**Background**

Solar installers join panel cables on the roof, outdoors, by hand. They need a sealed single-pole cable connector pair, one plug and one socket, sold without cable. Each half must also mate with connectors of the common 4 mm photovoltaic pattern that are already installed.

**Goals**

- Carry 30 A at 1500 V DC, with at most 0.5 milliohm from conductor to conductor.
- Keep water out to IP67 when mated and fitted to cable.
- Plug together by hand with at most 50 N, hold a pull of 50 N through the cables, and part only with a tool.
- Accept, with one set of parts, cable of 5 to 7 mm outside diameter and class 5 conductors of 2.5 to 6 mm².
- Be fitted to cable on site with hand tools and no heat.

**Constraints**

- Pattern, socket side: barrel 8.0 mm in diameter, reaching 22.5 mm from the joint face; step 9.2 mm in diameter and 4.5 mm long, carrying a ring seal; two latch arms.
- Pattern, pin side: mouth 9.7 mm in diameter and 5 mm deep; bore 8.1 mm in diameter, ending 23 mm deep; inner sleeve 12 mm across between the arms; pin 4.0 mm.
- Mated, live metal must lie at least 8 mm through air and 14 mm along surfaces from the outside. Unmated, no fingertip may touch a contact.
- Ambient −40 to +85 °C, in sun and rain. Plastics must be rated V-0.
- The pair with its cable entries must fit a clip space 130 mm long and 22 mm across.
- Volume: 1,000,000 pairs a year.
- The maker is a connector firm with turning, die casting, plastic and rubber moulding, press work, wire forming, plating and machining in house or nearby, and catalogue suppliers of seals, springs and fasteners.

---

**What 23 mm of depth has to share**

The pattern fixes how far the halves overlap, and three needs compete for that length. The pin must sit deep enough to be out of a finger's reach, the socket must sit behind a lip, and the two must still overlap. I put the pin's tip 12 mm deep and the socket's mouth 5 mm behind the nose's tip. That leaves 22.5 − 12 − 5 = 5.5 mm of engagement.

The housing faces meet first and stop the travel, because the nose's tip still has 0.5 mm to the end of the bore. Latch play can take back about 0.4 mm, so the contact points must lie well behind the pin's rounded tip.

**Getting 30 A across a joint that moves**

At 0.5 milliohm the pair loses 30² × 0.0005 = 0.45 W. The simple socket is a slotted copper tube. A finger of 0.4 mm copper, 6.4 mm long and sprung 0.15 mm, sees 1.5 × 117,000 × 0.4 × 0.15 / 6.4² = 257 MPa. That is about the yield of half-hard copper, which also relaxes when hot.

I therefore separate conduction from springing. The socket is a plain copper tube, and a band of 0.15 mm beryllium copper inside it carries nine arched leaves. Each leaf presses on the pin with about 2.4 N, and its crown lands 2.95 mm behind the pin's tip. The socket's mouth is rolled in to 4.15 mm in front of the band, and three dimples stand behind it.

Turned contacts are the alternative to strip. A closed barrel for 6 mm² needs a bore of about 3.9 mm, or 12 mm², and a 2.5 mm² conductor fills only a fifth of that. An open U of strip folds down on either size. At this volume a progressive die also suits it, so both contacts are tinned ETP copper, 0.4 mm thick. They share one crimp barrel, 4.0 mm across, so one nest in the installer's tool serves both. The copper's tightest section is the neck: 8.4 × 0.4 = 3.4 mm², or 8.9 A/mm², over 2.4 mm.

**A click that holds the cable's pull**

The installer pushes the crimped contact in from the rear, and it must lock unaided. A lance cut from the contact's own copper, 3 mm long and dipping 0.35 mm, would strain 1.5 × 0.4 × 0.35 / 3² = 2.3%, so it would stay bent.

A separate split sleeve of 0.15 mm 301 spring steel does the job. Nine pawls drop behind six barbs on the contact, and nine tangs spring out behind a 0.2 mm ledge in the housing. The pawls are 1.6 mm wide and the gaps between barbs are 1.45 mm at most, so the contact holds at any rotation. At 50 N the tangs bear on about 1.8 mm² of plastic, or 28 MPa.

**Two hooks that only a tool should reach**

The nose carries two arms 11.2 mm long, tapering from 1.0 to 0.85 mm thick. Each hook catches 0.5 mm behind a ledge in the shroud, under a guard bridge. Hook and ledge are raked so that a pull draws them together.

Snapping in strains the arm by about 1.5 × 1 × 0.5 / 7.3² = 1.4%. At 25 N per arm, with the load 0.78 mm off the arm's middle, bending and tension add up to about 40 MPa at the bevelled section by the hook, against a yield of about 62 at room temperature.

A pronged tool enters the pockets beside each bridge, rides up the hook's bevelled sides and presses it inward. The inner sleeve stops the arm after about 0.85 mm.

**Sealing 5 and 7 mm cable with one rubber**

A push-through seal without a nut would need a bore of about 4.5 mm to grip 5 mm cable, and 7 mm cable would stretch it by more than half. I use a silicone seal with a 6.2 mm bore, which 7 mm cable stretches by 13%, and close it with a nut.

With the nut on the housing's flange, its cone has pressed the seal by 1.5 mm. The head holds about 535 mm³ of rubber and the room round a 5 mm cable is about 510 mm³, so the rubber is forced onto the cable. On 7 mm cable the nut is tight about 0.9 mm sooner. The thread is M15 × 1.5, with flanks overlapping by 0.7 mm.

Between the halves sits a bought silicone O-ring, 7.2 × 1.5 mm, in a groove 7.5 mm in diameter and 2.1 mm wide. Centred, it is squeezed by about 24%.

**Plastic and tooling**

Housings and nuts are black UV-stabilised PC V-0. It takes up little water and bears about 120 °C continuously, which leaves 35 K of self-heating at 85 °C.

Each housing is moulded between two jaws, with cores from both ends. Apart from those at the latch windows, the outer pockets are blind; all open toward the jaws and are drafted 1°. They thin the heavy body without breaking the insulating tube. The retainer ledge has to strip off the rear core, which stretches the bore by about 5.5%; that is more than the usual 2% for PC, so the core must be made to collapse there, and be tried in the mould. The nut's core unscrews while a fixed sleeve holds the nut by sixteen scallops in its mouth.

The seal is compression moulded, parted away from its sealing bore. Retainer and band are stamped and curled. A closing tool finishes the contacts after tinning.

**Order of assembly**

1. Press a retainer into each housing from the rear.
2. Roll the O-ring into its groove.
3. Slide the band into the socket and roll the mouth in over it.
4. On site, pass the cable through nut and seal, crimp the contact, and push it in until it clicks.
5. Seat the seal and tighten the nut.
6. Plug the halves together.

**Check against the brief**

- **30 A, 0.5 milliohm:** estimated at 0.37 to 0.45 milliohm; to be tested, with the temperature rise.
- **IP67:** to be tested. A side load can tilt the nose and take up about 0.25 mm of play at the O-ring, which cuts its squeeze to about 7% on one side. The test must include that load; if the ring leaks, its groove must become shallower.
- **Mating force, 50 N:** to be tested. The band takes about 9 × 2.4 × 0.3 = 6.5 N and the arms a few newtons; the O-ring is the unknown.
- **50 N pull:** to be tested. By calculation the latch and the housing ledge hold at room temperature if both arms share the load; one arm alone would see about 80 MPa and yield. The arm's section at the hook must grow until one arm can hold alone, and arm and ledge have yet to be worked out for hot PC and a lasting pull. Crimp and retainer need the same test.
- **Parting only with a tool:** to be tested against fingernails. The hooks lie under bridges, but each arm needs only about 3 N to bend.
- **Cable and conductor range:** to be tested at both ends.
- **Site fitting without heat:** met, by crimp, click and nut.
- **Pattern:** built to the given sizes, apart from flats on the barrel and on the step; mating with installed connectors is to be tested.
- **8 mm and 14 mm, mated:** met. The shortest path is 15.8 mm, from the socket's crimp to the squeezed end of its seal, provided that less than 1.8 mm of bare strand shows behind the crimp.
- **Finger safety:** a fingertip should stop short of the pin, but a tapered test finger may come within about 1 mm; to be tested. Unmated, the socket is only 4.7 mm deep at worst. That is short of the mated distances, so an unplugged live lead needs a cap.
- **−40 to +85 °C, sun, V-0:** the plastic grade is chosen for it; ageing is to be tested.
- **Size:** met, at 114.8 mm long against 130, with the nuts backed off 4 mm, and 19.4 mm across against 22.
- **1,000,000 pairs a year:** not shown; mould cavities and cycle times have to be worked out.

Some further weak spots stay open. The retainer's tangs reach about 965 MPa going in, about the yield of full-hard 301, so strip temper matters, as it does for both copper alloys; the 301 must be ordered harder than that. An unmated nose sees 50 × 20.8 / 29 = 36 MPa under its O-ring groove if 50 N pushes its tip sideways. That leaves out the notch, which must be added to the sum, and the groove's corners rounded more if it then exceeds the yield. Contacts cannot be taken out again, so a damaged half is cut off.

design.py (build123d, millimetres) builds the pieces and their assembly, and ends with product, the parts list, where each made piece names the folder of its shop programs. Its other words: bodies: what moves as one, the first standing still; joins: how the copies of a body hold; joints: a tree, each at 0 in the pose drawn; after: joints that move first; holds_by: the pair that keeps a setting, or hand, or load; flexible: thin and springy; stops: copies that meet at the end of a range; order: each copy with the way it comes from, and how far; show: about six seconds of the product at work; stands: false if it is held, hung or bolted down; set: formed after fitting; comes_out: pulls right out; beside: lies by the product; bends: pressed aside as the other moves; limbs: a latch, tab or flap that bends as part of its piece; yearly: how many are made in a year; spec: the ratings, loads, sizes and flows of such a product; lead: screwed in along its way; tools: tool points with their payload.

FILE: design.py
from math import copysign, cos, pi, radians, tan

from build123d import *


# Every made piece lies along its own X, its cable end toward +X.
DRAFT, FACE_DRAFT, LEAD_IN = 1, 0.15, 0.3
CORE_TAPER, GUIDE_TAPER = tan(radians(0.5)), tan(radians(0.25))  # draft of the bores and of the polished contact guide

# PV female (nose) and PV male (shroud) faces
BARREL_D, BARREL_L, STEP_D, STEP_L = 8, 22.5, 9.2, 4.5
BARREL_FLATS = 7.5
STEP_FLATS = 8.2  # on the collar ahead of the O-ring, square to those of the barrel
SLEEVE_D, MOUTH_D, MOUTH_L, BORE_D, BORE_L = 12, 9.7, 5, 8.1, 23
FLARE_D, FLARE_L = 10.8, 1.2  # the cone that takes the O-ring; the cones for barrel and arms are as long
PIN_X, LIP_L = 12, 4.7  # the pin's recess and the nose's lip keep a finger off both contacts
PIN_HOLE, PIN_LEAD_IN = 4.2, 0.5
RING_BORE, RING_CORD = 7.2, 1.5
GROOVE_X, GROOVE_W, GROOVE_D, GROOVE_BLEND = -2.4, 2.1, 7.5, 0.4

# Housings, from the joint between them
BODY_R, WAIST_R, FLANGE_R = 9.4, 7.9, 9.5
SHROUD_L, NOSE_L = 45.5, 17.3
# pockets: start, length, floor, half width of the spine, roof of the coring under the spine
# slot: middle, width; pad: length, width, ribs, their height
SHROUD = dict(length=SHROUD_L, waist=(13, 39.7), blend=1, face_draft=0, recess=39, slot=(41.9, 3.7), pad=(15.4, 7, 17, 0.2),
              pockets=[(2, 3.8, 4.3, 4.7, None), (7.3, 5.6, 5.4, 3, None),
                       *[(14.4 + 6.2 * k, 4.5, 3.8, 4.6, roof) for k, roof in enumerate((6.5, 5.9, 5.9, 6.3))]])
NOSE = dict(length=NOSE_L, waist=(0.7, 13.5), blend=4, face_draft=FACE_DRAFT, recess=11.5, slot=(14.5, 2.4), pad=(8.4, 5, 12, 0.15),
            pockets=[(2, 3.4, 4.6, 3.4, 6.7), (7, 4.4, 5.1, 3.4, None)])
POCKET_R, POCKET_BLEND = 1.3, 0.3
TUBE_R, WEB = 5.2, 3  # closed tube and web inside the coring
RECESS_W, RECESS_FLOOR, RECESS_EDGE = 3.9, 6, 0.25
SLOT_START, SLOT_FLOOR_R, SLOT_R, SLOT_BLEND = 2.2, 7.2, 1.1, 1
PAD_RIB_R = 0.33

# Latch
ARM_L, ARM_T, ARM_Y, ARM_SPLAY, ARM_ROOT = 11.2, 1, 6.6, 0.25, 0.4
ARM_KNEE_T = 0.85  # the arm tapers, so that the bridge over its hook is thick enough to fill
HOOK_H, HOOK_LAND, HOOK_RAKE, HOOK_TIP = 0.6, 0.5, 0.2, (7.3, 7.7)
HOOK_BEVEL = 1  # the release tool's prongs ride up it from either side
WINDOW_X, WINDOW_L, WINDOW_FLOOR, BRIDGE_HALF = SHROUD["pockets"][1][:4]
LEDGE_X = WINDOW_X + HOOK_RAKE  # the ledge is raked like the hook, so a pull draws them together
HOOK_X = LEDGE_X + 0.2
ARM_W, CHANNEL_W, CHANNEL_ROOF, WINDOW_ROOF = 5.2, 5.7, 7.8, 8.35
ARM_TIP_W, CHANNEL_FLARE_W, CHANNEL_FLARE_R = 3, 7, 8.8  # the arms find their channels from 14 degrees off

# Gland: M15 x 1.5, its flanks overlapping by 0.7, for cable of 5 to 7 mm
THREAD_D, PITCH, THREAD_FLANK, THREAD_TURNS = 15, 1.5, 30, 7
NUT_BORE, NUT_THREAD_END = 13.6, 15
TAIL_GROOVE, NUT_GROOVE = (THREAD_D, 13.3, 0.3), (NUT_BORE, 15.2, 0.3)  # crest and root diameter, width of the root
NECK_L, TAIL_L, TAIL_CHAMFER = 4, 13, 0.9
SEAL_D, SEAL_BORE, SEAL_H, SEAL_CONE_H, SEAL_TOP_D, SEAL_BLEND = 13, 6.2, 6, 2, 9, 0.8
SEAL_SQUEEZE = 1.5  # with the nut on the flange: tight on 5 mm cable; 7 mm cable is tight 0.9 sooner
SEAL_MARKS, MARK_R = 6, 0.3
SEAT_D, SHANK_D, SHANK_L, SHANK_BORE = 10, 9.7, 4, 7.6  # the shank clears the thickest cable
BEAD_D, BEAD_W, BEAD_FLANK = 10.4, 2, 30  # it keeps the seal in its seat
NUT_R, NUT_L, NUT_GAP, NUT_BLEND = 9.7, 22, 4, 0.6
NUT_SHOULDER, NUT_COVE, NUT_END_R = (16.2, 9.3), (20, 7.1), 7
FLUTES, FLUTE_START, FLUTE_END, FLUTE_W, FLUTE_FLANK = 12, (4.8, 9.1), (15.6, 8.8), 1.9, 45
BOSS_COVE, BOSS_R, BOSS_RIB_W = (18.2, 6.4), 6.2, 2
RUN_OUT = [(16.3, 9.4), (19, 6.9), (NUT_L, 6)]
COUNTERBORE_R, COUNTERBORE_L = 8.25, 4.7
SCALLOPS, SCALLOP_R, SCALLOP_DEPTH, SCALLOP_L = 16, 1.8, 0.65, 1.5
NUT_HOLE = 7.8

# Contacts, from the tip; both have the same body, barbs and crimp barrel, for 2.5 to 6 mm2
STRIP, SEAM, SHEAR = 0.4, 0.05, 0.02
CONTACT_D, PIN_D, PIN_L, SOCKET_L = 5.3, 4, 31.2, 36.5
SHOULDER_X, SHOULDER_L, TIP_R, TIP_HOLE = 14.6, 1.1, 1, 1.6
RIM_R, RIM_BORE = 0.5, 4.15  # the socket's mouth is rolled in over the band
DOVETAILS, DOVETAIL_L, DOVETAIL_H = (3.8, 17), 3.6, 0.3
CRIMP_D, CRIMP_L, CRIMP_GIRTH, WING_ANGLE = 4, 5.4, 12.6, 88
CRIMP_NECK_L, NECK_CONE_L, NECK_GIRTH = 2.4, 1, 8.4
CRIMP_RIBS, CRIMP_RIB_PITCH, RIB_DROP, CRIMP_RIB = 4, 1.3, 1.5, (0.5, 1.4, 0.08)  # on the flat of the wings only
BARB_BACK, BAND_STOP_X = 10.4, 11.2
PIN_BARB_X, SOCKET_BARB_X = PIN_L - BARB_BACK, SOCKET_L - BARB_BACK
BARBS = dict(count=6, reach=2, rise=0.35, arc=32)
BAND_STOPS = dict(count=3, reach=-1.8, rise=-0.3, arc=32)

# Contact band: each leaf is an arch that stands on the socket with toe and ring, and presses its crown on the pin
SIDES = 9  # lands of band and retainer
BAND_X, BAND_PLAY = 0.55, 0.05
LEAF_L, LEAF_W, LEAF_CROWN, LEAF_PRELOAD = 6.4, 1, 2, 0.15
BAND = dict(r=2.19, t=0.15, land=1.05, start=LEAF_L + 0.2, end=BAND_STOP_X - BAND_X - BAND_PLAY)

# Retainer: pawls drop behind the barbs, and tangs spring out behind a ledge in the housing
# lances: root, length (negative toward the tip), width, angle (negative outward)
PAWL, TANG = (8, -4, 1.6, 9.3), (0.5, 3, 1.5, -6)
RETAINER, CAGE_GAP = dict(r=3.45, t=0.15, land=1.95, start=0, end=8.6), 0.3
RETAINER_AHEAD = PAWL[0] + PAWL[1] * cos(radians(PAWL[3]))
END_PLAY = 0.3  # overtravel that lets the pawls click home; each contact lies tugged back on them
GUIDE_D, CHAMBER_D, CHAMBER_L, CABLE_ROOM_D = 5.4, 7.3, 7.6, 9.5
TANG_LEDGE_X, TANG_LEDGE_H = TANG[0] + TANG[1], 0.2

# Places
LOOSE_NUT, LOOSE_NUT_TURN = (-28.7, -56.4), 3
SOCKET_X = LIP_L + END_PLAY - BARREL_L
NOSE_SEAT, SHROUD_SEAT = SOCKET_X + SOCKET_BARB_X - RETAINER_AHEAD, PIN_X + PIN_BARB_X - RETAINER_AHEAD
NOSE_BORE = dict(front=-BARREL_L, stop=LIP_L - BARREL_L, cone=0, seat=NOSE_SEAT, end=NOSE_L + TAIL_L)
SHROUD_BORE = dict(front=BORE_L, stop=PIN_X + SHOULDER_X - END_PLAY, cone=SHOULDER_L, seat=SHROUD_SEAT, end=SHROUD_L + TAIL_L)


def turned(*points):
    """A solid of revolution about X through (x, radius) points, closed to the axis."""
    with BuildPart() as part:
        with BuildSketch():
            Polygon((points[0][0], 0), *points, (points[-1][0], 0), align=None)
        revolve(axis=Axis.X)
    return part.part


def around(count, start=0):
    return [Rot(X=start + 360 * k / count) for k in range(count)]


def thread_groove(start, crest_d, root_d, flat):
    """The right-handed groove of an outside or inside thread, turn by turn."""
    r, root = crest_d / 2 + copysign(0.05, crest_d - root_d), root_d / 2
    half = flat / 2 + abs(r - root) * tan(radians(THREAD_FLANK))
    with BuildPart() as turn:
        with BuildLine():
            Helix(PITCH, PITCH, root)
        with BuildSketch(Plane.XZ):
            Polygon((root, -flat / 2), (r, -half), (r, half), (root, flat / 2), align=None)
        sweep(is_frenet=True)
    return [Pos(start + k * PITCH) * Rot(170, 90, 0) * turn.part for k in range(THREAD_TURNS)]


def thumb_pads(arc, length, width, ribs, height):
    """Ribs on the waist, trimmed to an oval above and below."""
    spots = [arc @ (0.5 + (k - (ribs - 1) / 2) * length / ribs / arc.length) for k in range(ribs)]
    with BuildPart() as part:
        with BuildSketch(), Locations([spot + (0, height - PAD_RIB_R) for spot in spots]):
            Circle(PAD_RIB_R)
        revolve(axis=Axis.X)
        with BuildSketch(Plane.XZ), Locations(((arc @ 0.5).X, 0)):
            Ellipse(length / 2, width / 2)
        extrude(amount=BODY_R, both=True, mode=Mode.INTERSECT)
    return part.part


def pocket(x, width, floor, bottom, corner, blend, roof=2 * BODY_R, core_r=None):
    """The room of one pocket, drafted toward +Z; it may leave a round core standing."""
    with BuildPart() as part:
        with BuildSketch(Plane.XY.offset(bottom)), Locations((x, (floor + roof) / 2)):
            RectangleRounded(width, roof - floor, corner)
        extrude(amount=BODY_R, taper=-DRAFT)
        if blend:
            fillet(faces().sort_by(Axis.Z)[0].edges(), blend)
        if core_r:
            add(turned((x - width, core_r), (x + width, core_r)), mode=Mode.SUBTRACT)
    return part.part


def housing(length, waist, blend, face_draft, recess, slot, pad, pockets):
    """The outside that both halves share: waist, threaded tail, pads, pockets, flange slots and recesses."""
    end, neck = length + TAIL_L, THREAD_D / 2
    with BuildPart() as part:
        with BuildSketch():
            with BuildLine():
                arc = ThreePointArc((waist[0], BODY_R), (sum(waist) / 2, WAIST_R), (waist[1], BODY_R))
                Polyline(arc @ 1, (length - FACE_DRAFT, FLANGE_R), (length, neck), (end - TAIL_CHAMFER, neck),
                         (end, neck - TAIL_CHAMFER), (end, 0), (0, 0), (0, STEP_D / 2), (face_draft, BODY_R), arc @ 0)
            make_face()
            fillet(vertices().sort_by_distance(arc @ 1)[0], blend)
        revolve(axis=Axis.X)
        with Locations(around(2)):
            add(pocket(0, 2 * recess, -RECESS_W / 2, RECESS_FLOOR, POCKET_R / 3, POCKET_BLEND, RECESS_W / 2), mode=Mode.SUBTRACT)
        fillet(edges(Select.NEW).filter_by(lambda edge: edge.center().X > FACE_DRAFT), RECESS_EDGE)
        for turn in thread_groove(length + NECK_L, *TAIL_GROOVE):
            add(turn, mode=Mode.SUBTRACT)
        add(thumb_pads(arc, *pad))
        with BuildPart(mode=Mode.SUBTRACT):
            for start, width, floor, spine, roof in pockets:
                x = start + width / 2
                add(pocket(x, width, floor, spine, POCKET_R, POCKET_BLEND))
                if roof:
                    add(pocket(x, width - POCKET_R, floor + POCKET_R / 3, WEB / 2, POCKET_R / 3, 0, roof, TUBE_R))
            add(pocket(*slot, SLOT_START, SLOT_START, SLOT_R, SLOT_BLEND, core_r=SLOT_FLOOR_R))
            mirror(about=Plane.XZ)
            mirror(about=Plane.XY)
    return part.part


def cable_bore(front, stop, cone, seat, end):
    """From the pin's hole back: stop, contact guide, retainer chamber with its ledge, and seal seat."""
    chamber, ledge, behind = CHAMBER_D / 2, seat + TANG_LEDGE_X, seat + CHAMBER_L
    return turned((front, PIN_HOLE / 2), (stop, PIN_HOLE / 2),
                  (stop + cone, GUIDE_D / 2), (seat - LEAD_IN, GUIDE_D / 2 + GUIDE_TAPER * (seat - stop)),
                  (seat, GUIDE_D / 2 + LEAD_IN), (seat, chamber), (seat + TANG[0], chamber),
                  (ledge, chamber + TANG_LEDGE_H), (ledge + TANG_LEDGE_H / 2, chamber),
                  (behind, chamber + CORE_TAPER * (behind - ledge)), (behind + FLARE_L, CABLE_ROOM_D / 2),
                  (end - 2 * LEAD_IN, SEAT_D / 2), (end, SEAT_D / 2 + LEAD_IN))


def shroud_mouth():
    """PV male: the room for the nose and a channel for each arm, all with lead-ins."""
    with BuildPart() as part:
        with BuildSketch(Plane.XZ.offset(SLEEVE_D / 2)):
            Polygon((0, -CHANNEL_FLARE_W / 2), (FLARE_L, -CHANNEL_W / 2), (FLARE_L, CHANNEL_W / 2), (0, CHANNEL_FLARE_W / 2), align=None)
        extrude(amount=BODY_R)
        add(turned((0, CHANNEL_FLARE_R), (FLARE_L, CHANNEL_ROOF)), mode=Mode.INTERSECT)
        mirror(about=Plane.XZ)
        add(turned((0, FLARE_D / 2), (FLARE_L, MOUTH_D / 2 + CORE_TAPER * (MOUTH_L - FLARE_L)), (MOUTH_L, MOUTH_D / 2),
                   (MOUTH_L + FLARE_L, BORE_D / 2 + CORE_TAPER * (BORE_L - MOUTH_L - FLARE_L)), (BORE_L, BORE_D / 2)))
        with BuildSketch(Plane.YZ.offset(LEDGE_X + LEAD_IN)), GridLocations(SLEEVE_D / 2 + CHANNEL_ROOF, 0, 2, 1):
            Rectangle(CHANNEL_ROOF - SLEEVE_D / 2, CHANNEL_W)
        extrude(amount=-LEDGE_X - LEAD_IN, taper=-DRAFT)
    return part.part


def make_shroud_housing():
    with BuildPart() as part:
        add(housing(**SHROUD))
        add([shroud_mouth(), cable_bore(**SHROUD_BORE)], mode=Mode.SUBTRACT)
        # Windows under the guard bridges: the hooks catch here, and only a tool reaches them
        with BuildSketch():
            Polygon((LEDGE_X, WINDOW_FLOOR), (WINDOW_X + WINDOW_L, WINDOW_FLOOR), (WINDOW_X + WINDOW_L, WINDOW_ROOF),
                    (WINDOW_X, WINDOW_ROOF), (LEDGE_X, CHANNEL_ROOF), align=None)
            fillet(vertices().filter_by(lambda v: v.X > HOOK_X or v.Y < ARM_Y), POCKET_R)
            mirror(about=Plane.XZ)
        extrude(amount=BRIDGE_HALF + 2 * POCKET_BLEND, both=True, mode=Mode.SUBTRACT)
    return part.part


def nose_mouth():
    """The cone that leads the pin into the nose."""
    return turned((-BARREL_L, PIN_HOLE / 2 + PIN_LEAD_IN), (PIN_LEAD_IN - BARREL_L, PIN_HOLE / 2))


def latch_arms():
    """Two hooked arms, tapered toward the tip and bevelled along the hook's sides."""
    knee, hook, half = ARM_Y + ARM_SPLAY, ARM_Y + ARM_SPLAY + ARM_KNEE_T + HOOK_H, ARM_W / 2
    with BuildPart() as part:
        with BuildSketch():
            Polygon((FACE_DRAFT, ARM_Y + ARM_T + ARM_ROOT), (-ARM_ROOT, ARM_Y + ARM_T), (-HOOK_X - HOOK_RAKE, knee + ARM_KNEE_T),
                    (-HOOK_X, hook), (-HOOK_X - HOOK_LAND, hook), (-ARM_L, HOOK_TIP[1]), (-ARM_L, HOOK_TIP[0]),
                    (-HOOK_X, knee), (-ARM_ROOT, ARM_Y), (FACE_DRAFT, ARM_Y - ARM_ROOT), align=None)
            fillet(vertices().group_by(Axis.X)[-2], 2 * ARM_ROOT)
        extrude(amount=half)
        with BuildSketch(Plane.XZ):
            Polygon((-ARM_L, ARM_TIP_W / 2), (-HOOK_X - 2 * HOOK_LAND, half), (-ARM_L, half), align=None)
        with BuildSketch(Plane.YZ):
            Polygon((hook, half - HOOK_BEVEL), (hook, half), (hook - HOOK_BEVEL, half), align=None)
        extrude(amount=ARM_L, both=True, mode=Mode.SUBTRACT)
        mirror(about=Plane.XY)
        mirror(about=Plane.XZ)
    return part.part


def make_nose_housing():
    with BuildPart() as part:
        # PV female: the barrel with a flat toward each arm, and the step with the O-ring's groove
        add(turned((-BARREL_L, BARREL_D / 2 - LEAD_IN), (LEAD_IN - BARREL_L, BARREL_D / 2), (-STEP_L, BARREL_D / 2)))
        Box(3 * BARREL_L, BARREL_FLATS, STEP_D, mode=Mode.INTERSECT)
        add(turned((-STEP_L - LEAD_IN, BARREL_D / 2 - LEAD_IN), (LEAD_IN - STEP_L, STEP_D / 2), (0, STEP_D / 2)))
        with BuildSketch(), Locations((GROOVE_X, GROOVE_D / 2 + RING_CORD)):
            RectangleRounded(GROOVE_W, 2 * RING_CORD, GROOVE_BLEND)
        revolve(axis=Axis.X, mode=Mode.SUBTRACT)
        with BuildSketch(Plane.YZ.offset(GROOVE_X)), GridLocations(0, STEP_FLATS + STEP_D, 1, 2):
            Rectangle(STEP_D, STEP_D)
        extrude(amount=-STEP_L, mode=Mode.SUBTRACT)
        add([housing(**NOSE), latch_arms()])
        add([nose_mouth(), cable_bore(**NOSE_BORE)], mode=Mode.SUBTRACT)
    return part.part


def make_gland_nut():
    bore, seal_top = NUT_BORE / 2, TAIL_L + SEAL_H - SEAL_SQUEEZE
    slope = SEAL_CONE_H / (SEAL_D - SEAL_TOP_D)
    with BuildPart() as flute:
        with BuildSketch(Plane.YZ.offset(FLUTE_START[0])), Locations((0, FLUTE_START[1])):
            Trapezoid(FLUTE_W + 2 / tan(radians(FLUTE_FLANK)), 1, FLUTE_FLANK, rotation=180, align=(Align.CENTER, Align.MAX))
        extrude(amount=NUT_L, dir=(FLUTE_END[0] - FLUTE_START[0], 0, FLUTE_END[1] - FLUTE_START[1]))
    with BuildPart() as run_out:
        with BuildSketch():
            Polygon(*RUN_OUT, (NUT_L, NUT_R), align=None)
        extrude(amount=BOSS_RIB_W, both=True)
    with BuildPart() as part:
        with BuildSketch():
            with BuildLine():
                Polyline((NUT_L, NUT_END_R), (NUT_L, 0), (0, 0), (0, NUT_R), NUT_SHOULDER)
                tail = Line((NUT_L, NUT_END_R), NUT_COVE)
                TangentArc(NUT_COVE, NUT_SHOULDER, tangent=tail % 1)
            make_face()
            fillet([vertices().sort_by_distance(corner)[0] for corner in (NUT_SHOULDER, tail @ 0)], NUT_BLEND)
        revolve(axis=Axis.X)
        # The grip ribs run on over the shoulder to the boss; every second one runs out, which leaves six lobes
        with BuildPart(mode=Mode.SUBTRACT):
            with BuildSketch(Plane.YZ.offset(FLUTE_END[0])):
                Circle(NUT_R)
                with PolarLocations(0, FLUTES // 2, angular_range=180):
                    Rectangle(3 * NUT_R, BOSS_RIB_W + 2 * LEAD_IN, mode=Mode.SUBTRACT)
            extrude(amount=NUT_L - FLUTE_END[0], taper=-3 * DRAFT)
            add(turned(FLUTE_END, BOSS_COVE, (NUT_L, BOSS_R)), mode=Mode.SUBTRACT)
        with Locations(around(FLUTES, 180 / FLUTES)):
            add(flute.part, mode=Mode.SUBTRACT)
        with Locations(around(FLUTES // 2)):
            add(run_out.part, mode=Mode.SUBTRACT)
        # Counterbore, thread, the cone that squeezes the seal, and the cable's hole
        add(turned((0, COUNTERBORE_R), (COUNTERBORE_L, COUNTERBORE_R - FACE_DRAFT), (COUNTERBORE_L, bore),
                   (seal_top - slope * (NUT_BORE - SEAL_TOP_D), bore), (seal_top + slope * (SEAL_TOP_D - NUT_HOLE), NUT_HOLE / 2),
                   (NUT_L, NUT_HOLE / 2 - FACE_DRAFT)), mode=Mode.SUBTRACT)
        for turn in thread_groove(NECK_L - NUT_GAP + 2.5 * PITCH, *NUT_GROOVE):
            add(turn, mode=Mode.SUBTRACT)
        with BuildSketch(Plane.YZ), PolarLocations(COUNTERBORE_R + SCALLOP_DEPTH - SCALLOP_R, SCALLOPS):
            Circle(SCALLOP_R)
        extrude(amount=SCALLOP_L, mode=Mode.SUBTRACT)
    return part.part


def make_cable_seal():
    rim, top, shank = Vector(SEAL_H - SEAL_CONE_H, SEAL_D / 2), Vector(SEAL_H, SEAL_TOP_D / 2), SHANK_D / 2
    with BuildPart() as part:
        with BuildSketch():
            Polygon((-SHANK_L, SHANK_BORE / 2), (-SHANK_L, shank), (0, shank), (0, SEAL_D / 2), rim, top,
                    (SEAL_H, SEAL_BORE / 2), (FLARE_L, SEAL_BORE / 2), (-FLARE_L, SHANK_BORE / 2), align=None)
            fillet([vertices().sort_by_distance(corner)[0] for corner in (rim, top)], SEAL_BLEND)
            fillet(vertices().sort_by_distance((SEAL_H, 0))[0], LEAD_IN)
            with Locations((-SHANK_L / 2, shank)):
                Trapezoid(BEAD_W, BEAD_D / 2 - shank, BEAD_FLANK, align=(Align.CENTER, Align.MIN))
        revolve(axis=Axis.X)
        with Locations(around(SEAL_MARKS, 15)), Locations(Plane((rim + top) / 2 + (MARK_R / 2, 0), z_dir=top - rim)):
            Cylinder(MARK_R, SEAL_H, mode=Mode.SUBTRACT)
    return part.part


def trough(x, d, girth):
    """The section at x of a U of strip, d across its floor."""
    with BuildSketch(Plane.YZ.offset(x)) as section:
        with BuildLine():
            floor = CenterArc((0, 0), (d - STRIP) / 2, 270 - WING_ANGLE, 2 * WING_ANGLE)
            PolarLine(floor @ 0, (girth - floor.length) / 2, 180 - WING_ANGLE)
            PolarLine(floor @ 1, (girth - floor.length) / 2, WING_ANGLE)
        trace(line_width=STRIP)
    return section.sketch.face()


def crimp_barrel(length, tube_d, d):
    """The end of a contact: a U that necks down from the tube, and the open barrel with its ribbed wings."""
    crimp, (rib_w, rib_l, rib_h) = length - CRIMP_L, CRIMP_RIB
    neck, wing = crimp - CRIMP_NECK_L, (CRIMP_GIRTH - radians(WING_ANGLE) * (d - STRIP)) / 2
    sections = [trough(x, across, NECK_GIRTH) for x, across in ((neck, tube_d), (neck + NECK_CONE_L, d), (crimp, d))]
    with BuildPart() as part:
        loft(sections, ruled=True)
        extrude(trough(crimp, d, CRIMP_GIRTH), CRIMP_L, (1, 0, 0))
        for side in (1, -1):
            outside = Plane(Rot(X=side * WING_ANGLE)).offset(-d / 2)
            for face, mode in ((outside.offset(STRIP), Mode.ADD), (outside, Mode.SUBTRACT)):
                with BuildSketch(face), Locations((crimp + CRIMP_L / 2, side * (wing - RIB_DROP))):
                    with GridLocations(CRIMP_RIB_PITCH, 0, CRIMP_RIBS, 1):
                        Rectangle(rib_w + 2 * rib_h, rib_l + 2 * rib_h)
                extrude(amount=rib_h, taper=45, mode=mode)
    return part.part


def seam_line(length, dovetails):
    """The path of a contact's butt seam, round each dovetail that locks it."""
    lock = [(DOVETAIL_H / 2, 0), (0, DOVETAIL_H), (DOVETAIL_L, DOVETAIL_H), (DOVETAIL_L - DOVETAIL_H / 2, 0)]
    return [(0, 0), *[(start + x, y) for start in dovetails for x, y in lock], (length - CRIMP_L - CRIMP_NECK_L, 0)]


def contact(length, dovetails=(), front=None, crimp_d=CRIMP_D):
    """A tube closed from strip, its seam upward, with this section at its front and the crimp barrel behind."""
    start = front.bounding_box().max.X if front else 0
    with BuildPart() as part:
        with BuildSketch():
            with Locations((start, CONTACT_D / 2 - STRIP)):
                Rectangle(length - CRIMP_L - CRIMP_NECK_L - start, STRIP, align=Align.MIN)
            if front:
                add(front)
        revolve(axis=Axis.X)
        with BuildSketch():
            with BuildLine():
                Polyline(seam_line(length, dovetails))
                offset(amount=SEAM / 2)
            make_face()
        extrude(amount=CONTACT_D, dir=(0, 0, 1), mode=Mode.SUBTRACT)
        add(crimp_barrel(length, CONTACT_D, crimp_d))
    return part.part


def staked(tube, x, count, reach, rise, arc):
    """A contact with ramps pressed out of its wall (into it, if rise is negative); their steep ends stand at x."""
    middle, half = (CONTACT_D - STRIP) / 2, copysign(STRIP / 2, rise)
    with BuildPart() as part:
        add(tube)
        for r, end, span, mode in ((middle + half, x, arc, Mode.ADD),
                                   (middle - half, x - copysign(half, reach), 0.75 * arc, Mode.SUBTRACT)):
            with BuildSketch(*[Plane(place * Rot(X=90 - span / 2)) for place in around(count, 180 / count)]):
                Polygon((x - reach, r), (end, r + rise), (end, r - half), (x - reach, r - half), align=None)
            revolve(axis=Axis.X, revolution_arc=span, mode=mode)
    return part.part


def make_pin_contact():
    r, body = PIN_D / 2, SHOULDER_X + SHOULDER_L
    with BuildSketch() as front:
        Polygon((0, TIP_HOLE / 2), (STRIP, TIP_HOLE / 2), (STRIP, r - STRIP), (SHOULDER_X, r - STRIP),
                (body, CONTACT_D / 2 - STRIP), (body, CONTACT_D / 2), (SHOULDER_X, r), (0, r), align=None)
        fillet(vertices().sort_by_distance((0, r))[0], TIP_R)
        fillet(vertices().sort_by_distance((STRIP, r - STRIP))[0], TIP_R - STRIP)
    return staked(contact(PIN_L, front=front.sketch), PIN_BARB_X, **BARBS)


def make_socket_contact():
    with BuildSketch() as rim:
        with Locations((0, RIM_BORE / 2)):
            Rectangle(BAND_X, (CONTACT_D - RIM_BORE) / 2, align=Align.MIN)
        fillet(vertices().sort_by_distance((0, CONTACT_D))[0], RIM_R)
    return staked(staked(contact(SOCKET_L, DOVETAILS, rim.sketch), SOCKET_BARB_X, **BARBS), BAND_STOP_X, **BAND_STOPS)


def cage(r, t, land, start, end):
    """A split ring of spring strip, its lands r from the axis."""
    with BuildPart() as part:
        with BuildSketch(Plane.YZ.offset(start)):
            RegularPolygon(r, SIDES, major_radius=False, rotation=90)
            fillet(vertices(), r - land / 2 / tan(pi / SIDES))
            offset(amount=-t, mode=Mode.SUBTRACT)
            Rectangle(CAGE_GAP, 2 * r, align=(Align.CENTER, Align.MIN), mode=Mode.SUBTRACT)
        extrude(amount=end - start)
    return part.part


def make_contact_band():
    r, t = BAND["r"], BAND["t"]
    back = [(0, -r), (LEAF_CROWN, LEAF_PRELOAD - PIN_D / 2 - t), (LEAF_L, -r), (BAND["start"], -r)]
    with BuildPart() as part:
        add(cage(**BAND))
        with BuildSketch(*[Plane(place * Plane.XZ.location) for place in around(SIDES)]):
            Polygon(*back, *[(x, z + t) for x, z in reversed(back)], align=None)
        extrude(amount=LEAF_W / 2, both=True)
    return part.part


def make_retainer():
    r, t = RETAINER["r"], RETAINER["t"]
    with BuildPart() as part:
        add(cage(**RETAINER))
        for root, reach, width, angle in (PAWL, TANG):
            with BuildPart(mode=Mode.PRIVATE) as tab:
                with BuildSketch(Plane.XZ), Locations((root, t / 2 - r)):
                    Rectangle(t, 0.8 * t)
                    with Locations(Rot(Z=angle if reach > 0 else 180 - angle)):
                        Rectangle(abs(reach), t, align=(Align.MIN, Align.CENTER))
                extrude(amount=width / 2, both=True)
            with Locations(around(SIDES)):
                with Locations((root + copysign(abs(reach) + SHEAR, reach) / 2, 0, -r)):
                    Box(abs(reach) + SHEAR, width + SHEAR, 3 * t, mode=Mode.SUBTRACT)
                add(tab.part)
    return part.part


def make_o_ring():
    with BuildPart() as part:
        Torus((RING_BORE + RING_CORD) / 2, RING_CORD / 2)
    return part.part


if __name__ == "__main__":
    near = Location(Plane((0, 0, NUT_R), (0, -1, 0), (-1, 0, 0)))
    far = Location(Plane((0, 0, NUT_R), (0, 1, 0), (1, 0, 0)))
    nut, seal, retainer = make_gland_nut(), make_cable_seal(), make_retainer()
    assembly = Compound(children=[
        near * make_shroud_housing(),  # Shroud housing-1
        near * Pos(SHROUD_SEAT) * retainer,  # Retainer-1
        near * Pos(PIN_X) * make_pin_contact(),  # Pin contact-1
        near * Pos(SHROUD_L + TAIL_L) * seal,  # Cable seal-1
        far * make_nose_housing(),  # Nose housing-1
        far * Pos(GROOVE_X) * Rot(Y=90) * make_o_ring(),  # O-ring-1
        far * Pos(NOSE_SEAT) * retainer,  # Retainer-2
        far * Pos(SOCKET_X) * make_socket_contact(),  # Socket contact-1
        far * Pos(SOCKET_X + BAND_X) * make_contact_band(),  # Contact band-1
        far * Pos(NOSE_L + TAIL_L) * seal,  # Cable seal-2
        far * Pos(NOSE_L + NUT_GAP) * nut,  # Gland nut-1
        Pos(LOOSE_NUT) * Rot(Z=LOOSE_NUT_TURN) * far * nut,  # Gland nut-2
    ])

AXIS, ON_AXIS = [0, 1, 0], [0, 0, NUT_R]
BACK = [0, -1, 0]
PLASTIC = {"material": "PC V0", "finish": "black plastic"}
LATCH_OPEN = 6.5
NUT_HOME = -360 * NUT_GAP / PITCH
RELEASED, LATCHED = {"upper latch": LATCH_OPEN, "lower latch": LATCH_OPEN}, {"upper latch": 0, "lower latch": 0}


def latch(name, side):
    low, high = sorted((side * SLEEVE_D / 2, side * BODY_R))
    return {"name": name, "of": "Nose housing-1", "box": [[-ARM_L - 1, low, -ARM_W], [-ARM_ROOT, high, ARM_W]],
            "at": [0, -ARM_ROOT, NUT_R + side * (ARM_Y + ARM_T / 2)], "axis": [side, 0, 0], "range": [0, LATCH_OPEN]}


product = {
    "name": "PV cable connector pair",
    "yearly": 1000000,
    "pieces": {
        "Shroud housing": {"folder": "shroud_housing", **PLASTIC},
        "Nose housing": {"folder": "nose_housing", **PLASTIC},
        "Gland nut": {"folder": "gland_nut", **PLASTIC},
        "Cable seal": {"folder": "cable_seal", "material": "silicone", "finish": "#ee5a32 rubber"},
        "Pin contact": {"folder": "pin_contact", "material": "copper ETP", "finish": "tin"},
        "Socket contact": {"folder": "socket_contact", "material": "copper ETP", "finish": "tin", "set": True},
        "Contact band": {"folder": "contact_band", "material": "beryllium copper", "finish": "tin", "flexible": True},
        "Retainer": {"folder": "retainer", "material": "stainless spring steel 301", "finish": "stainless steel", "flexible": True},
        "O-ring": {"bought": f"ORING {RING_BORE}x{RING_CORD}", "material": "silicone", "finish": "#c8281e rubber"}},
    "bodies": {
        "shroud": ["Shroud housing-1", "Retainer-1", "Pin contact-1", "Cable seal-1"],
        "nose": ["Nose housing-1", "O-ring-1", "Retainer-2", "Socket contact-1", "Contact band-1", "Cable seal-2"],
        "nut": ["Gland nut-1"]},
    "joins": [
        ["Retainer-1", "Shroud housing-1", "snap"], ["Retainer-2", "Nose housing-1", "snap"],
        ["Pin contact-1", "Retainer-1", "snap"], ["Socket contact-1", "Retainer-2", "snap"],  # free to turn and float
        ["Socket contact-1", "Contact band-1", "stake"],  # between the rolled mouth and three stops
        ["Cable seal-1", "Shroud housing-1", "press"], ["Cable seal-2", "Nose housing-1", "press"]],
    "limbs": [latch("upper latch", 1), latch("lower latch", -1)],
    "joints": [
        {"name": "unplug", "type": "slide", "on": "shroud", "moves": "nose", "at": ON_AXIS, "axis": AXIS,
         "range": [0, BARREL_L + 5], "comes_out": True, "after": RELEASED, "holds_by": ["upper latch", "Shroud housing-1"]},
        {"name": "gland", "type": "screw", "on": "nose", "moves": "nut", "at": ON_AXIS, "axis": AXIS, "pitch": PITCH,
         "range": [NUT_HOME, 1800], "comes_out": True}],
    "stops": [{"joint": "unplug", "at": 0, "between": ["Nose housing-1", "Shroud housing-1"]},
              {"joint": "gland", "at": NUT_HOME, "between": ["Gland nut-1", "Nose housing-1"]}],
    "bends": [["Contact band-1", "Pin contact-1"], ["Cable seal-2", "Gland nut-1"]],
    "stands": False,  # it hangs on its cables
    "beside": ["Gland nut-2"],  # in use it screws on the shroud and squeezes Cable seal-1, as its twin does on the nose
    # In use the cable passes through nut and seal, and the contact is crimped on it before it goes in
    "order": [
        {"put": ["Shroud housing-1"]},
        {"put": ["Retainer-1"], "from": BACK, "travel": 35},
        {"put": ["Pin contact-1"], "from": BACK, "travel": 55},
        {"put": ["Cable seal-1"], "from": BACK, "travel": 10},
        {"group": "socket", "steps": [{"put": ["Socket contact-1"]}, {"put": ["Contact band-1"], "from": BACK, "travel": 15}]},
        {"group": "plug", "steps": [
            {"put": ["Nose housing-1"]},
            {"put": ["Retainer-2"], "from": AXIS, "travel": 35},
            {"put": ["O-ring-1"], "from": BACK, "travel": 25},
            {"put": ["@socket"], "from": AXIS, "travel": 55},
            {"put": ["Cable seal-2"], "from": AXIS, "travel": 10},
            {"put": ["Gland nut-1"], "from": AXIS, "travel": 18, "lead": PITCH, "at": ON_AXIS}]},
        {"put": ["@plug"], "from": AXIS, "travel": 28},
        {"put": ["Gland nut-2"], "from": [0, 0, 1], "travel": 25}],
    "show": [
        {"move": RELEASED, "seconds": 0.5}, {"move": {"unplug": BARREL_L + 5}, "seconds": 1.3},
        {"move": {"gland": 720}, "seconds": 1.2}, {"move": {"gland": NUT_HOME}, "seconds": 1.2},
        {"move": {"unplug": 0}, "seconds": 1.5}, {"move": LATCHED, "seconds": 0.3}],
    "spec": {
        "mates": [["Nose housing-1", "PV female"], ["Shroud housing-1", "PV male"]],
        "swap": {"pull": AXIS, "grip": "Nose housing-1", "release": "upper latch", "live": False, "tools": True},
        "volts": 1500, "amps": 30, "hz": 0, "ka": 0.3, "watts_lost": 0.45, "ip": 67, "grams": 25,
        "loads": [{"on": "Nose housing-1", "newtons": 50, "way": AXIS}]},
}
